We keep getting asked by PC shops and small offices for a cheap way to give a desktop a working network socket when the one on the motherboard has died. I want a plug-in card with one 10/100/1000 Mbit/s Ethernet port and a light you can see from behind the computer. Plan on 500,000 a year. Built and tested, it has to cost us under 5 dollars, because the shops won't pay much more than twice that.

It's a PCI Express x1 card for full-height cases, so some sizes aren't ours to change. The tongue is 20.3 mm wide and 1.57 mm thick, and its key sits 59.05 mm in from the bracket's outer face. The bracket is 120.02 x 18.42 mm, with a 12.06 mm wide zone for connectors. Parts may stand 14.47 mm above the board and 2.67 mm behind it. Cases are crowded, so keep the board within 75 mm of the bracket's outer face and 65 mm above the tongue's edge. People will try it in an old PCI slot, and it mustn't go in. They'll also shove the plug home with 30 N and trip over the cable, so call that a 50 N pull. It lives indoors at 0 to 40 °C, with no fan and under 1 W. We need the usual 1,500 V isolation between cable and computer, and it has to pass the home-equipment tests for emissions and static.

We're a normal electronics firm. Between our own shop and regular suppliers we can get moulding, machining, die casting, laser cutting, bending, stamping, painting, plating, circuit boards and their assembly, and anything in the distributors' catalogues. Tell me what you'd build and why.

## Design

**What the slot, the case and the cable demand**

The standard fixes the tongue, the key and the faces that meet the case. I am free to choose the rest of the board, the port's place and the joint between board and bracket. The card will weigh about 32 g, or 0.3 N, so the cable sets the loads: 30 N inward and 50 N outward. The case holds the bracket at its top flange and bottom tip, and the slot holds the tongue.

**Decisions**

1. **End the board where the tongue ends.** The board is 65.3 x 56 mm. Filling the allowed space would take 73.1 x 65 mm, about 30% more panel area per card, and the cost target rules that out. The parts fit in a row: the jack ends 16.1 mm from the board's bracket end, the transformer ends at 33.4 mm, and 31.9 mm remains for the controller and small parts, which, like the copper, aren't in the model yet.

2. **Use four copper layers in FR4.** Two layers would be cheaper. The controller has contacts at 0.4 mm pitch, though, and the gigabit pairs need a ground plane close beneath them. The fingers get hard gold because they slide against the slot's contacts.

3. **Shape the lower edge for the slot.**
   - The tongue has a 20° bevel on each face, 1.3 mm deep. Each removes 1.3 x tan 20° = 0.47 mm, which leaves an edge 0.62 mm thick to spread the contacts.
   - An 8 mm tab stands 3.65 mm from the tongue and is there to keep the card out of a PCI slot.
   - A foot 15 mm long reaches down at the bracket end to hold the lower screw. Without it the edge would lie at 12.75 mm and the jack's side at 16.15 mm. That leaves 3.4 mm for a screw head 5.6 mm across.

4. **Buy a plain jack and a separate transformer.** A jack with the transformer inside would save board area, but we have the area, and I expect two common catalogue parts to cost less. The transformer is rated for 1,500 V. Its pin rows are 7.62 mm apart, so 6.82 mm of board lies between the edges of their 0.8 mm holes. One row faces the cable and the other faces the computer.

5. **Bring the jack's nose through the bracket.** A jack behind the sheet would need a simpler opening. It would also sink the plug's latch behind 0.86 mm of steel and leave only its pegs and solder to stop a hard sideways tug. So the nose stands flush with the outer face.
   - The jack is 12.1 mm high and could not enter a 12.06 mm opening, so I choose one whose nose is cut away 0.6 mm underneath. That leaves 11.5 mm.
   - The window is 16.2 mm wide around a 15.7 mm nose, 0.25 mm clear at each side.
   - A spring finger on each side of the jack's shield is pressed in 0.2 mm by the window's edge and earths the shield there.

6. **Screw the board to tabs bent from the bracket.** Two tabs lie flat against the back of the board, and M3 screws enter from the component side.
   - Loose nuts lose on height. An ordinary 2.4 mm nut behind 0.86 mm sheet stands 3.26 mm behind the board, over the 2.67 mm limit.
   - Threads in the bare sheet would have 0.86 / 0.5 = 1.7 pitches. A collar 0.7 mm high makes that 1.56 / 0.5 = 3.1.
   - The collar can hardly be taller. Opening a 1.2 mm hole to 2.75 mm frees 4.1 mm³ of metal, and the collar uses 4.0.
   - The screws are 4 mm long and, without washers, end 4 - 1.57 = 2.43 mm behind the board. A 5 mm screw would reach 3.43 mm.

7. **Put the screws on either side of the port and lamp.** They are 42.4 mm apart, so they resist twisting by the cable. The jack sits nearer the lower one, which would take 50 x 28.3 / 42.4 = 33 N of the pull if the slot took none. The upper one would take 17 N.

8. **Make the bracket from nickel-plated mild steel.** Stainless would need no plating, but the card lives indoors and the cheaper strip serves the cost target. The 0.86 mm sheet is the standard bracket's. A lip 3 mm high runs up the component-side edge. Beside the upper tab it raises the blade's second moment of area from about 0.85 to 5 mm⁴, which makes it about six times stiffer.

9. **Use a right-angle lamp on the board.** Its 3 mm lens passes through a 4 mm hole and ends 0.1 mm outside the bracket. It needs no wires or light guide.

**How 500,000 a year are made**

- **Board:** laminated, drilled, plated, etched and masked in panels, then routed and bevelled. The recess corners have 0.5 mm radii for the router, and the slots have round ends. All parts sit on one side, so there is one reflow pass.
- **Bracket:** a progressive die pierces, forms the collars, bends and cuts off. Laser cutting and separate bending would handle every piece several times. Bends have a 0.7 mm inside radius. Reliefs 1.3 mm wide separate the tabs and the lip's lower end from the flat blade. The piece is too slender to tumble, so it is brushed before plating.

**Bought from catalogues**

- Shielded RJ45 jack, latch toward the board, with two pegs
- 20-pin gigabit transformer module
- Right-angle holder with a green 3 mm LED
- Two ISO 7045 M3 x 4 screws and two 0.5 mm washers
- Controller, crystal and chip parts on reels

**From bare board to tested card**

1. Print paste, place the surface parts and reflow.
2. Insert transformer, jack and lamp from the component side. Wave solder them with the fingers and screw rings covered.
3. Part the board from its panel.
4. Slide the bracket on from the jack's end, tabs behind the board, nose in the window and lamp in its hole.
5. Drive the two screws, each with its washer, from the component side.
6. Write the card's network address through the fingers, test all three speeds and pack.

**Check against the brief**

| Target | Verdict |
|---|---|
| Tongue, key and bracket sizes | Met: 20.3 and 1.57 mm; 59.05 mm; 120.02 x 18.42 mm |
| Openings in a 12.06 mm zone | Met: window 12.06 mm, lamp hole 4 mm inside it |
| 14.47 mm above, 2.67 mm behind | Above: met, 12.1 mm at the jack. Behind: 2.43 mm at the screws in nominal sizes, but a 4 mm screw may measure 4.24 mm, which uses up all 2.67 mm, and a board under 1.57 mm puts it over. Each head needs a 0.5 mm washer, not in the model yet, which leaves 2.17 mm; to be tested on delivered screws and boards |
| Board within 75 and 65 mm | Met: 67.2 and 56 mm |
| Kept out of PCI slots | Tab provided; to be tested in old motherboards |
| 30 N push, 50 N pull | Not shown: the blade alone would yield; the slot's share is to be worked out and tested, see below |
| Three speeds | To be tested; the cable pairs' 100 ohm is an estimate |
| Light seen from behind | Met: lens 0.1 mm proud of the bracket |
| Under 1 W, no fan, 0 to 40 °C | To be tested; estimate 0.6 W, or 0.18 A at 3.3 V |
| 1,500 V isolation | To be tested on the finished board |
| Emissions and static | To be tested |
| Under 5 dollars | Not costed; served by the small board, plain jack, mild steel, threads formed in the bracket and one-sided assembly; parts, tooling and test time must be priced before release |
| 500,000 a year | Panel and die processes suit it; the address-writing station is still to be arranged |

Two weak spots come with the thin standard bracket:

- **Cable pull.** If the blade alone carried 50 N between flange and tip, the flange would react with about 15 N. The section at the window's top edge, with a modulus of 1.9 mm³, would see (15 x 73 - 17 x 20) / 1.9 = 400 MPa, past yield for this steel. The 30 N push would give about 240 MPa. This steel can start to yield at 140 MPa, so the blade may carry only 50 x 140 / 400 = 17 N, and the slot must take the other 33 N through the tongue and key. That share has to be calculated first, and the test has to be done in a real case. If the slot takes less, the bracket needs a higher lip or a stronger strip.
- **Handling.** Out of the case, the bracket's upper end is free. About 6 N there loads the section beside the upper tab, with a modulus of 2.2 mm³, to 6 x 48 / 2.2 = 130 MPa, close to where soft steel can start to yield, so a 10 N knock may bend it. This stays open: a lip 4 mm high would raise the modulus to about 3.7 mm³ and the knock would then give 10 x 48 / 3.7 = 130 MPa. The packing must protect that end, and the case screw holds it in use.

design.py (build123d, millimetres) builds the pieces and their assembly, and ends with product, the parts list, where each made piece names the folder of its shop programs. Its other words: bodies: what moves as one, the first standing still; joins: how the copies of a body hold; flexible: thin and springy; order: each copy with the way it comes from, and how far; show: about six seconds of the product at work; stands: false if it is held, hung or bolted down; mounted: what a wall, door or bench holds; part_of: the larger machine; yearly: how many are made in a year; spec: the ratings, loads, sizes and flows of such a product.

FILE: design.py
"""Gigabit Ethernet card, PCI Express x1, with a full-height bracket."""
from math import radians, tan

from build123d import *


# Board: x from the bracket end, y up from the tongue's edge, z from the solder side
BOARD_H, BOARD_CORNER = 56, 5
INSIDE_R = 0.5  # the router's radius in the recess
SCREW_X, SCREW_YS, SCREW_HOLE = 5.1, (9.9, 52.3), 3.2
DISC_X, DISC_Y, DISC_PITCH, DISC_HOLE = 15.6, 34.4, 5, 0.8  # empty site of a disc capacitor
DISC_LEADS = [(side * DISC_PITCH / 2, 0) for side in (-1, 1)]
# PCI Express CEM x1 card edge
BOARD_T = 1.57
KEY_X, KEY_W, KEY_H = 57.15, 1.9, 8.4
TONGUE_X, TONGUE_W, TONGUE_CHAMFER = KEY_X - 12.15, 20.3, 0.5
BEVEL_DEPTH, BEVEL_ANGLE = 1.3, 20
FOOT_Y, FOOT_W, RECESS_Y = 4.5, 15, 12.75
BLOCK_W, BLOCK_GAP = 8, 3.65  # the tab that keeps the card out of a PCI slot
BOARD_L = TONGUE_X + TONGUE_W

# Bracket: x across from the board's solder side, y as on the board, z inward from the outer face
SHEET, BEND_R = 0.86, 0.7  # the sheet is the PCI Express CEM bracket's
CORNER_R, SMALL_R = 1.2, 0.5
LIP_H, LIP_FROM, LIP_TO = 3, 5.5, 98.5
TAB_W, TAB_END = 7.4, 3.8
RELIEF_W, RELIEF_PAST = 1.3, 0.5
THREAD, COLLAR_H = 3, 0.7  # extruded from a 1.2 hole to a 2.75 bore and form-tapped M3, three pitches
WINDOW_PLAY, WINDOW_R = 0.25, 0.3  # beside the jack's nose
LAMP_HOLE = 4
# PCI Express CEM full-height bracket: the faces that meet the case
FACE_X = KEY_X - 59.05
TOP_Y, BRACKET_L, SHOULDER_L, NECK_L = 104.86, 120.02, 112.75, 3.08
FRONT, BLADE_W = -17.15, 18.42
FLANGE_INSET, FLANGE_W, FLANGE_REACH = 2.54, 19.05, 11.43
SLOT_W, SLOT_AT = 4.42, 5.08  # for the case screw
NOTCH_X, NOTCH_W, NOTCH_DEPTH, NOTCH_FLARE = FRONT + 12.45, 3.05, 4.19, 30
WINDOW_SILL, WINDOW_H = 0.35, 12.06  # the zone for connectors, from the board's component side
TIP_W, TIP_L, TIP_ANGLE, TIP_R = 10.19, 5.07, 5, 1.91
BACK = FRONT + BLADE_W
BLADE_X = FRONT + BLADE_W / 2
FLANGE_X = FRONT + FLANGE_INSET + FLANGE_W / 2
LIP_ROOT, TAB_ROOT = FRONT + SHEET + BEND_R, -BEND_R
FLANGE_ROOT, TIP_ROOT = TOP_Y - BEND_R, TOP_Y - BRACKET_L + TIP_L
TAB_HOLE_Z = SCREW_X - FACE_X
LIP_LEG = LIP_H - SHEET - BEND_R
TAB_LEG = TAB_HOLE_Z + TAB_END - SHEET - BEND_R

# Jack: x inward from its face, y from its middle, z from the board's component side
JACK_X, JACK_Y = FACE_X, 24  # its nose stands in the bracket's window, flush with the outer face
JACK_L, JACK_W, CASE_R = 18, 15.3, 0.3
JACK_H, NOSE_L, NOSE_Z = 12.1, 1.5, 0.6
SHIELD_T, SHIELD_L = 0.2, 6.9
# a spring finger on each side of the shield earths it on the window's edge
FINGER_ROOT, FINGER_CREST, FINGER_TIP, FINGER_W, FINGER_PRELOAD = 5.5, 0.7, 0.3, 2, 0.2
FINGER_Z, FINGER_SLOT = (NOSE_Z + JACK_H) / 2, FINGER_W + 2 * SHIELD_T
# IEC 60603-7 (RJ45) mouth, with the latch toward the board
MOUTH_W, MOUTH_H, MOUTH_Z, CONTACT_PITCH = 11.9, 6.9, 4, 1.02
STEP_W, STEP_Z, LATCH_W, LATCH_Z = 6.3, 2.5, 4.1, 1
# behind the mouth the jack is as sold
MOUTH_DEPTH, CATCH_L, CONTACT_W, CONTACT_T = 12.5, 1.8, 0.45, 0.3
SPRING_X, SPRING_L, SPRING_ANGLE = 3, 11, 22
COMB_X, COMB_L, COMB_W = 2, 11.4, 0.55
# the common latch-down 8P8C hole pattern (Amphenol 54602; with the shield's legs, Ninigi RJ45GE)
PEG_X, PEG_PITCH, PEG_D, PEG_HOLE, PEG_L, PEG_LEAD = 7.7, 11.43, 3.1, 3.25, 3.9, 0.6
TAIL_ROWS, TAIL_PITCH, TAIL_HOLE, TAIL_L = (PEG_X + 6.35, PEG_X + 8.89), 1.27, 0.9, 3.2
LEG_X, LEG_W, LEG_HOLE = PEG_X - 3.05, 1.2, 1.6
CONTACT_YS = [(3.5 - n) * CONTACT_PITCH for n in range(8)]
TAILS = [(TAIL_ROWS[n % 2], (3.5 - n) * TAIL_PITCH) for n in range(8)]
PEGS = [(PEG_X, side * PEG_PITCH / 2) for side in (1, -1)]
WALL_Y = (JACK_W + SHIELD_T) / 2
LEGS = [(LEG_X, side * WALL_Y) for side in (1, -1)]

TRAFO_X, TRAFO_Y, TRAFO_W, TRAFO_L = 28.3, 26.2, 10.2, 21.3
TRAFO_H = 7
PIN_PITCH, PIN_ROWS, PIN_D, PIN_ROOT, PIN_HOLE = 2, 7.62, 0.5, 2, 0.8
PINS = [(side * PIN_ROWS / 2, side * (n - 4.5) * PIN_PITCH) for side in (1, -1) for n in range(10)]

# Link lamp: x inward from the mount's face, y from its middle, z from the board's component side
LAMP_X, LAMP_Y, MOUNT_L, MOUNT_W = -0.4, 45, 6.4, 4.5
MOUNT_H, LED_Z, LED_D, LED_OUT, LED_IN = 7.3, 5, 3, 1.6, 3.4
DOME_R, RIM_D, RIM_L = 1.4, 3.8, 1
LEAD_X, LEAD_PITCH, LEAD_W, LEAD_HOLE = 5.4, 2.54, 0.5, 0.9
LEAD_SLOT_X, LEAD_SLOT_W = 4.8, 0.7
LEADS = [(LEAD_X, side * LEAD_PITCH / 2) for side in (-1, 1)]

# Screw: ISO 7045 M3 x 4
SCREW_L, POINT = 4, 0.35
HEAD_D, HEAD_H, HEAD_RIM, CROSS_L, CROSS_W, CROSS_DEPTH = 5.6, 2.4, 1.1, 3.2, 0.7, 1.8

# The bracket's openings lie in line with the jack and the lamp
WINDOW_W = JACK_W + 2 * (SHIELD_T + WINDOW_PLAY)
WINDOW_AT = (-BOARD_T - WINDOW_SILL - WINDOW_H / 2, JACK_Y)
LAMP_AT = (-BOARD_T - LED_Z, LAMP_Y)

ON_TOP = (Align.CENTER, Align.CENTER, Align.MIN)
FROM_FACE = (Align.MIN, Align.CENTER, Align.MIN)
INWARD = (Align.MIN, Align.CENTER, Align.CENTER)
OUTWARD = (Align.MIN, Align.CENTER)


def board_outline():
    block_x = TONGUE_X - BLOCK_GAP - BLOCK_W
    with BuildSketch() as outline:
        Polygon((0, FOOT_Y), (FOOT_W, FOOT_Y), (FOOT_W, RECESS_Y), (block_x, RECESS_Y), (block_x, FOOT_Y),
                (TONGUE_X, FOOT_Y), (TONGUE_X, 0), (BOARD_L, 0), (BOARD_L, BOARD_H), (0, BOARD_H), align=None)
        fillet(outline.vertices().filter_by_position(Axis.Y, RECESS_Y, RECESS_Y), INSIDE_R)
        fillet(outline.vertices().group_by(Axis.Y)[-1].sort_by(Axis.X)[-1], BOARD_CORNER)
        with Locations((TONGUE_X - BLOCK_GAP / 2, 0)):
            SlotOverall(2 * RECESS_Y, BLOCK_GAP, rotation=90, mode=Mode.SUBTRACT)
        with Locations((KEY_X, 0)):
            SlotOverall(2 * KEY_H, KEY_W, rotation=90, mode=Mode.SUBTRACT)
        chamfer(outline.vertices().group_by(Axis.Y)[0], TONGUE_CHAMFER)
    return outline.sketch


def make_board():
    drop = BEVEL_DEPTH * tan(radians(BEVEL_ANGLE))
    with BuildPart() as board:
        extrude(board_outline(), BOARD_T)
        with BuildSketch(Plane.YZ):
            Polygon((0, 0), (BEVEL_DEPTH, 0), (0, drop), align=None)
            Polygon((0, BOARD_T), (0, BOARD_T - drop), (BEVEL_DEPTH, BOARD_T), align=None)
        extrude(amount=BOARD_L, mode=Mode.SUBTRACT)
        for origin, places, d in [((SCREW_X, 0), [(0, y) for y in SCREW_YS], SCREW_HOLE),
                                  ((JACK_X, JACK_Y), TAILS, TAIL_HOLE),
                                  ((JACK_X, JACK_Y), PEGS, PEG_HOLE),
                                  ((JACK_X, JACK_Y), LEGS, LEG_HOLE),
                                  ((TRAFO_X, TRAFO_Y), PINS, PIN_HOLE),
                                  ((LAMP_X, LAMP_Y), LEADS, LEAD_HOLE),
                                  ((DISC_X, DISC_Y), DISC_LEADS, DISC_HOLE)]:
            with Locations(origin), Locations(*places):
                Hole(d / 2)
    return board.part


def blade_outline():
    """The flat middle of the bracket, up to where the bends begin."""
    shoulder_y, neck_y, slope = TOP_Y - SHOULDER_L, TOP_Y - NECK_L, (BLADE_W - TIP_W) / 2
    near, far = FLANGE_X - FLANGE_W / 2, FLANGE_X + FLANGE_W / 2
    relief_y = LIP_FROM - RELIEF_W
    with BuildSketch() as blade:
        Polygon((FRONT + slope, TIP_ROOT), (BACK - slope, TIP_ROOT), (BACK - slope, shoulder_y), (BACK, shoulder_y + slope),
                (BACK, neck_y - far + BACK), (far, neck_y), (far, FLANGE_ROOT), (near, FLANGE_ROOT), (near, neck_y),
                (LIP_ROOT, neck_y - FLANGE_INSET), (LIP_ROOT, relief_y), (FRONT, relief_y), (FRONT, shoulder_y + slope),
                (FRONT + slope, shoulder_y), align=None)
        with Locations(*[(TAB_ROOT, y) for y in SCREW_YS]):
            Rectangle(TAB_LEG, TAB_W + 2 * RELIEF_W, align=OUTWARD, mode=Mode.SUBTRACT)
        # every corner is rounded but those on a bend's root line
        between_bends = blade.vertices().filter_by_position(Axis.Y, shoulder_y, neck_y)
        fillet([v for v in between_bends if min(abs(v.X - LIP_ROOT), abs(v.X - TAB_ROOT)) > 0.1], SMALL_R)
        with Locations((LIP_ROOT + RELIEF_PAST, relief_y + RELIEF_W / 2)):
            SlotOverall(BLADE_W / 2, RELIEF_W, align=(Align.MAX, Align.CENTER), mode=Mode.SUBTRACT)
        with Locations(*[(TAB_ROOT - RELIEF_PAST, y) for y in SCREW_YS]), GridLocations(0, TAB_W + RELIEF_W, 1, 2):
            SlotOverall(BLADE_W / 2, RELIEF_W, align=OUTWARD, mode=Mode.SUBTRACT)
    return blade.sketch


def leg_outline(length, width, corner):
    """The straight part beyond a bend: x outward from the bend's end, y along the bend."""
    with BuildSketch() as leg:
        Rectangle(length, width, align=OUTWARD)
        fillet(leg.vertices().group_by(Axis.X)[-1], corner)
    return leg.sketch


def flange_outline():
    """With the case screw's slot and the flared notch."""
    length = FLANGE_REACH - BEND_R
    mouth = NOTCH_W + 2 * NOTCH_DEPTH * tan(radians(NOTCH_FLARE))
    with BuildSketch() as flange:
        add(leg_outline(length, FLANGE_W, CORNER_R))
        with Locations((SLOT_AT - BEND_R, FLANGE_X - BACK - SLOT_W / 2)):
            SlotCenterToCenter(SLOT_W, SLOT_W, rotation=90, mode=Mode.SUBTRACT)
        with Locations((length, FLANGE_X - NOTCH_X)):
            Polygon((0, -mouth / 2), (0, mouth / 2), (-NOTCH_DEPTH, NOTCH_W / 2), (-NOTCH_DEPTH, -NOTCH_W / 2),
                    align=None, mode=Mode.SUBTRACT)
        fillet(flange.vertices(Select.LAST), SMALL_R)
    return flange.sketch


def bracket_bends():
    """Each bend's root on the blade, its heading, its angle (positive toward the board) and the leg beyond it."""
    return [((LIP_ROOT, (LIP_FROM + LIP_TO) / 2), 180, 90, leg_outline(LIP_LEG, LIP_TO - LIP_FROM, CORNER_R)),
            *[((TAB_ROOT, y), 0, 90, leg_outline(TAB_LEG, TAB_W, CORNER_R)) for y in SCREW_YS],
            ((FLANGE_X, FLANGE_ROOT), 90, -90, flange_outline()),
            ((BLADE_X, TIP_ROOT), -90, -TIP_ANGLE, leg_outline(TIP_L - radians(TIP_ANGLE) * (BEND_R + SHEET), TIP_W, TIP_R))]


def bent_leg(angle, outline):
    axis = Axis((0, 0, SHEET + BEND_R), (0, -1, 0)) if angle > 0 else Axis((0, 0, -BEND_R), (0, 1, 0))
    span = outline.bounding_box()
    with BuildPart() as bent:
        with BuildSketch(Plane.YZ), Locations((span.min.Y, 0)):
            Rectangle(span.size.Y, SHEET, align=Align.MIN)
        revolve(axis=axis, revolution_arc=abs(angle))
        add(extrude(outline, SHEET, mode=Mode.PRIVATE).rotate(axis, abs(angle)))
    return bent.part


def make_bracket():
    legs = [Pos(*root) * Rot(Z=heading) * bent_leg(angle, outline) for root, heading, angle, outline in bracket_bends()]
    with BuildPart() as bracket:
        with BuildSketch():
            add(blade_outline())
            with Locations(WINDOW_AT):
                RectangleRounded(WINDOW_H, WINDOW_W, WINDOW_R, mode=Mode.SUBTRACT)
            with Locations(LAMP_AT):
                Circle(LAMP_HOLE / 2, mode=Mode.SUBTRACT)
        extrude(amount=SHEET)
        add(legs)
        with Locations(Plane.YZ), Locations(*[(y, TAB_HOLE_Z) for y in SCREW_YS]):
            Cylinder((THREAD + SHEET) / 2, SHEET + COLLAR_H, align=ON_TOP)
            Hole(THREAD / 2)
    return bracket.part


def jack_mouth():
    with BuildSketch() as mouth:
        for width, floor in ((MOUTH_W, MOUTH_Z), (STEP_W, STEP_Z), (LATCH_W, LATCH_Z)):
            with Locations((0, floor)):
                Rectangle(width, MOUTH_Z + MOUTH_H - floor, align=(Align.CENTER, Align.MIN))
    return mouth.sketch


def make_jack_contact(n):
    """A spring that slopes back into the cavity, a run along the roof and a tail that fans out to its hole."""
    (row, tail_y), y = TAILS[n], CONTACT_YS[n]
    roof, knee = JACK_H - 1.5 * CONTACT_T, MOUTH_Z + MOUTH_H / 2
    spine = [(y, knee), (tail_y, 0), (tail_y, -TAIL_L)]
    with BuildPart() as contact:
        with BuildSketch(Plane.XZ.offset(-y)):
            with BuildLine():
                run = FilletPolyline((row, knee), (row, roof), (SPRING_X, roof), radius=2 * CONTACT_T)
                nose = JernArc(run @ 1, (-1, 0), CONTACT_T, 180 - SPRING_ANGLE)
                PolarLine(nose @ 1, SPRING_L, -SPRING_ANGLE)
            trace(line_width=CONTACT_T)
        extrude(amount=CONTACT_W / 2, both=True)
        with BuildSketch(Plane.YZ.offset(row)):
            Polygon(*[(u + side * CONTACT_W / 2, z) for side in (-1, 1) for u, z in spine[::-side]], align=None)
        extrude(amount=CONTACT_T / 2, both=True)
    return contact.part


def make_jack_housing():
    contacts = [make_jack_contact(n) for n in range(len(TAILS))]
    with BuildPart() as housing:
        with Locations((SHIELD_T, 0)):
            Box(JACK_L - SHIELD_T, JACK_W, JACK_H, align=FROM_FACE)
        fillet(housing.edges().group_by(Axis.X)[-1].filter_by(Axis.Z), CASE_R)
        Box(NOSE_L, JACK_W, NOSE_Z, align=FROM_FACE, mode=Mode.SUBTRACT)
        with Locations((0, 0, FINGER_Z)), GridLocations(0, JACK_W, 1, 2):  # room for the shield's fingers to give
            Box(FINGER_ROOT, 2 * WINDOW_PLAY, FINGER_SLOT, align=INWARD, mode=Mode.SUBTRACT)
        with BuildSketch(Plane.YZ):
            add(jack_mouth())
        extrude(amount=MOUTH_DEPTH, mode=Mode.SUBTRACT)
        with Locations((CATCH_L, 0, LATCH_Z)):  # the plug's latch rises behind two shoulders
            Box(MOUTH_DEPTH - CATCH_L, STEP_W, MOUTH_Z, align=FROM_FACE, mode=Mode.SUBTRACT)
        with Locations(*[(COMB_X, y, JACK_H / 2) for y in CONTACT_YS]):
            Box(COMB_L, COMB_W, JACK_H / 2 - CONTACT_T, align=FROM_FACE, mode=Mode.SUBTRACT)
        add(contacts, mode=Mode.SUBTRACT)
        with BuildSketch(), Locations(*PEGS):
            Circle(PEG_D / 2)
        extrude(amount=-PEG_L)
        chamfer(housing.edges().group_by(Axis.Z)[0], PEG_LEAD)  # the pegs find their holes before the tails
    return housing.part


def make_jack_shield():
    crest = WALL_Y + WINDOW_PLAY + FINGER_PRELOAD
    spine = [(FINGER_ROOT, WALL_Y), (FINGER_CREST, crest), (FINGER_TIP, WALL_Y + SHIELD_T / 2)]
    with BuildPart() as shield:
        with Locations((0, 0, NOSE_Z)):
            Box(SHIELD_L, JACK_W + 2 * SHIELD_T, JACK_H - NOSE_Z, align=FROM_FACE)
        fillet(shield.edges().group_by(Axis.X)[0].filter_by(Axis.Z), SHIELD_T)
        with Locations((SHIELD_T, 0)):
            Box(SHIELD_L, JACK_W, JACK_H, align=FROM_FACE, mode=Mode.SUBTRACT)
        with BuildSketch(Plane.YZ):
            add(jack_mouth())
        extrude(amount=SHIELD_T, mode=Mode.SUBTRACT)
        with BuildSketch(Plane.XY.offset(NOSE_Z)), Locations(*LEGS):
            Rectangle(LEG_W, SHIELD_T)
        extrude(amount=-NOSE_Z - TAIL_L)
        with Locations((SHIELD_T, 0, FINGER_Z)):
            Box(FINGER_ROOT - SHIELD_T, WINDOW_W, FINGER_SLOT, align=INWARD, mode=Mode.SUBTRACT)
        with BuildSketch(Plane.XY.offset(FINGER_Z)):
            Polygon(*[(x, y + side * SHIELD_T / 2) for side in (1, -1) for x, y in spine[::side]], align=None)
        mirror(extrude(amount=FINGER_W / 2, both=True), Plane.XZ)
    return shield.part


def make_transformer():
    with BuildPart() as transformer:
        Box(TRAFO_W, TRAFO_L, TRAFO_H, align=ON_TOP)
        fillet(transformer.edges() - transformer.edges().group_by(Axis.Z)[0], CASE_R)
        with Locations(*PINS):
            Hole(PIN_D / 2, PIN_ROOT)
    return transformer.part


def make_transformer_pin():
    with BuildPart() as pin:
        with Locations((0, 0, -TAIL_L)):
            Cylinder(PIN_D / 2, TAIL_L + PIN_ROOT, align=ON_TOP)
    return pin.part


def make_led():
    with BuildPart() as led:
        with BuildSketch(Plane.YZ.offset(-LED_OUT)), Locations((0, LED_Z)):
            Circle(LED_D / 2)
        extrude(amount=LED_OUT + LED_IN)
        fillet(led.edges().sort_by(Axis.X)[0], DOME_R)
        with BuildSketch(Plane.YZ.offset(LED_IN)), Locations((0, LED_Z)):
            Circle(RIM_D / 2)
        extrude(amount=-RIM_L)
    return led.part


def make_led_lead():
    with BuildPart() as lead:
        with BuildSketch(Plane.XZ):
            with BuildLine():
                FilletPolyline((LED_IN, LED_Z), (LEAD_X, LED_Z), (LEAD_X, -TAIL_L), radius=LEAD_W)
            trace(line_width=LEAD_W)
        extrude(amount=LEAD_W / 2, both=True)
    return lead.part


def make_indicator_mount():
    with BuildPart() as mount:
        Box(MOUNT_L, MOUNT_W, MOUNT_H, align=FROM_FACE)
        with Locations(Plane.YZ.offset(MOUNT_L)), Locations((0, LED_Z)):
            CounterBoreHole(LED_D / 2, RIM_D / 2, MOUNT_L - LED_IN + RIM_L)
        with Locations(*[(LEAD_SLOT_X, y) for _, y in LEADS]):
            Box(MOUNT_L, LEAD_SLOT_W, MOUNT_H, align=FROM_FACE, mode=Mode.SUBTRACT)
    return mount.part


def make_screw():
    with BuildPart() as screw:
        with BuildSketch(Plane.XZ):
            with BuildLine():
                Polyline((CROSS_L / 2, HEAD_H), (0, HEAD_H), (0, -SCREW_L), (THREAD / 2 - POINT, -SCREW_L),
                         (THREAD / 2, POINT - SCREW_L), (THREAD / 2, 0), (HEAD_D / 2, 0), (HEAD_D / 2, HEAD_RIM))
                RadiusArc((HEAD_D / 2, HEAD_RIM), (CROSS_L / 2, HEAD_H), -HEAD_D / 3)
            make_face()
        revolve()
        for plane in (Plane.XZ, Plane.YZ):
            with BuildSketch(plane):
                Polygon((-CROSS_W / 2, HEAD_H - CROSS_DEPTH), (CROSS_W / 2, HEAD_H - CROSS_DEPTH),
                        (CROSS_L / 2, HEAD_H), (-CROSS_L / 2, HEAD_H), align=None)
            extrude(amount=CROSS_W / 2, both=True, mode=Mode.SUBTRACT)
    return screw.part


LIFT = BRACKET_L - TOP_Y
CARD = Location(Plane.XZ) * Pos(0, LIFT)
JACK = CARD * Pos(JACK_X, JACK_Y, BOARD_T)
TRAFO = CARD * Pos(TRAFO_X, TRAFO_Y, BOARD_T)
LAMP = CARD * Pos(LAMP_X, LAMP_Y, BOARD_T)

if __name__ == "__main__":
    screw, pin, lead = make_screw(), make_transformer_pin(), make_led_lead()
    assembly = Compound(children=[
        CARD * make_board(),  # Board-1
        Location(Plane.YZ) * Pos(0, LIFT, FACE_X) * make_bracket(),  # Bracket-1
        *[CARD * Pos(SCREW_X, y, BOARD_T) * screw for y in SCREW_YS],  # Screw
        JACK * make_jack_housing(),  # Jack housing-1
        JACK * make_jack_shield(),  # Jack shield-1
        JACK * make_jack_contact(0),  # Jack contact 1-1
        JACK * make_jack_contact(1),  # Jack contact 2-1
        JACK * make_jack_contact(2),  # Jack contact 3-1
        JACK * make_jack_contact(3),  # Jack contact 4-1
        JACK * make_jack_contact(4),  # Jack contact 5-1
        JACK * make_jack_contact(5),  # Jack contact 6-1
        JACK * make_jack_contact(6),  # Jack contact 7-1
        JACK * make_jack_contact(7),  # Jack contact 8-1
        TRAFO * make_transformer(),  # Transformer-1
        *[TRAFO * Pos(x, y) * pin for x, y in PINS],  # Transformer pin
        LAMP * make_indicator_mount(),  # Indicator mount-1
        LAMP * make_led(),  # LED-1
        *[LAMP * Pos(0, y) * lead for _, y in LEADS],  # LED lead
    ])

JACK_UNIT = "RJ45 jack 8P8C, right angle, latch down, front shield with panel springs, pegs 11.43, tails 1.27 x 2.54, 125 V 1.5 A"
TRAFO_UNIT = "1000BASE-T transformer module, DIP-20, 1:1, 350 uH, 1500 V isolation"
LED_UNIT = "right-angle board indicator with a green 3 mm LED, 2 V 20 mA"

CONTACT_PIECES = [f"Jack contact {n + 1}" for n in range(len(TAILS))]
CONTACTS = [f"{piece}-1" for piece in CONTACT_PIECES]
TRAFO_PINS = [f"Transformer pin-{n + 1}" for n in range(len(PINS))]
LED_LEADS = ["LED lead-1", "LED lead-2"]

product = {
    "name": "Gigabit Ethernet card, PCIe x1",
    "yearly": 500000,
    "pieces": {
        "Board": {"folder": "board", "material": "FR4", "finish": "#08924f plastic"},
        "Bracket": {"folder": "bracket", "material": "steel DC01", "finish": "nickel"},
        "Screw": {"bought": "ISO7045 M3x4", "finish": "nickel"},
        "Jack housing": {"bought": JACK_UNIT, "material": "PBT-GF30 V0", "finish": "black plastic", "grams": 2.6},
        "Jack shield": {"bought": JACK_UNIT, "material": "brass C260", "finish": "nickel", "grams": 0.4, "flexible": True},
        **{piece: {"bought": JACK_UNIT, "material": "phosphor bronze", "finish": "gold", "grams": 0.04} for piece in CONTACT_PIECES},
        "Transformer": {"bought": TRAFO_UNIT, "material": "bakelite", "finish": "#2b2a28 plastic", "grams": 2.8},
        "Transformer pin": {"bought": TRAFO_UNIT, "material": "copper", "finish": "tin", "grams": 0.01},
        "Indicator mount": {"bought": LED_UNIT, "material": "PA6 V0", "finish": "black plastic", "grams": 0.2},
        "LED": {"bought": LED_UNIT, "material": "resin", "finish": "green plastic", "grams": 0.04},  # cast epoxy
        "LED lead": {"bought": LED_UNIT, "material": "copper", "finish": "tin", "grams": 0.02},
    },
    "bodies": {"card": ["Board-1"]},
    "joins": [[copy, "Board-1", "solder"] for copy in ["Jack shield-1", *CONTACTS, *TRAFO_PINS, *LED_LEADS]],
    "order": [
        {"put": ["Board-1"]},
        {"put": ["Transformer-1", *TRAFO_PINS], "from": [0, -1, 0], "travel": 15},
        {"put": ["Jack housing-1", "Jack shield-1", *CONTACTS], "from": [0, -1, 0], "travel": 15},
        {"put": ["Indicator mount-1", "LED-1", *LED_LEADS], "from": [0, -1, 0], "travel": 15},
        {"put": ["Bracket-1"], "from": [-1, 0, 0], "travel": 20},
        {"put": ["Screw-1", "Screw-2"], "from": [0, -1, 0], "travel": 20},
    ],
    "show": [{"light": lit, "seconds": time} for lit, time in [(False, 0.5), (True, 2), *[(False, 0.3), (True, 0.4)] * 5]],
    "stands": False,
    "mounted": ["Bracket-1"],  # the case holds only its flange and tip, and the slot holds the board's tongue
    "part_of": "desktop computer",
    "spec": {"volts": 3.3, "watts": 0.6, "grams": 32, "size": [78.6, 21.6, 121],
             "loads": [{"on": "Jack housing-1", "newtons": 30, "way": [1, 0, 0]},  # a plug is pushed home
                       {"on": "Jack housing-1", "newtons": 50, "way": [-1, 0, 0]}]},  # a pull on the latched cable
}
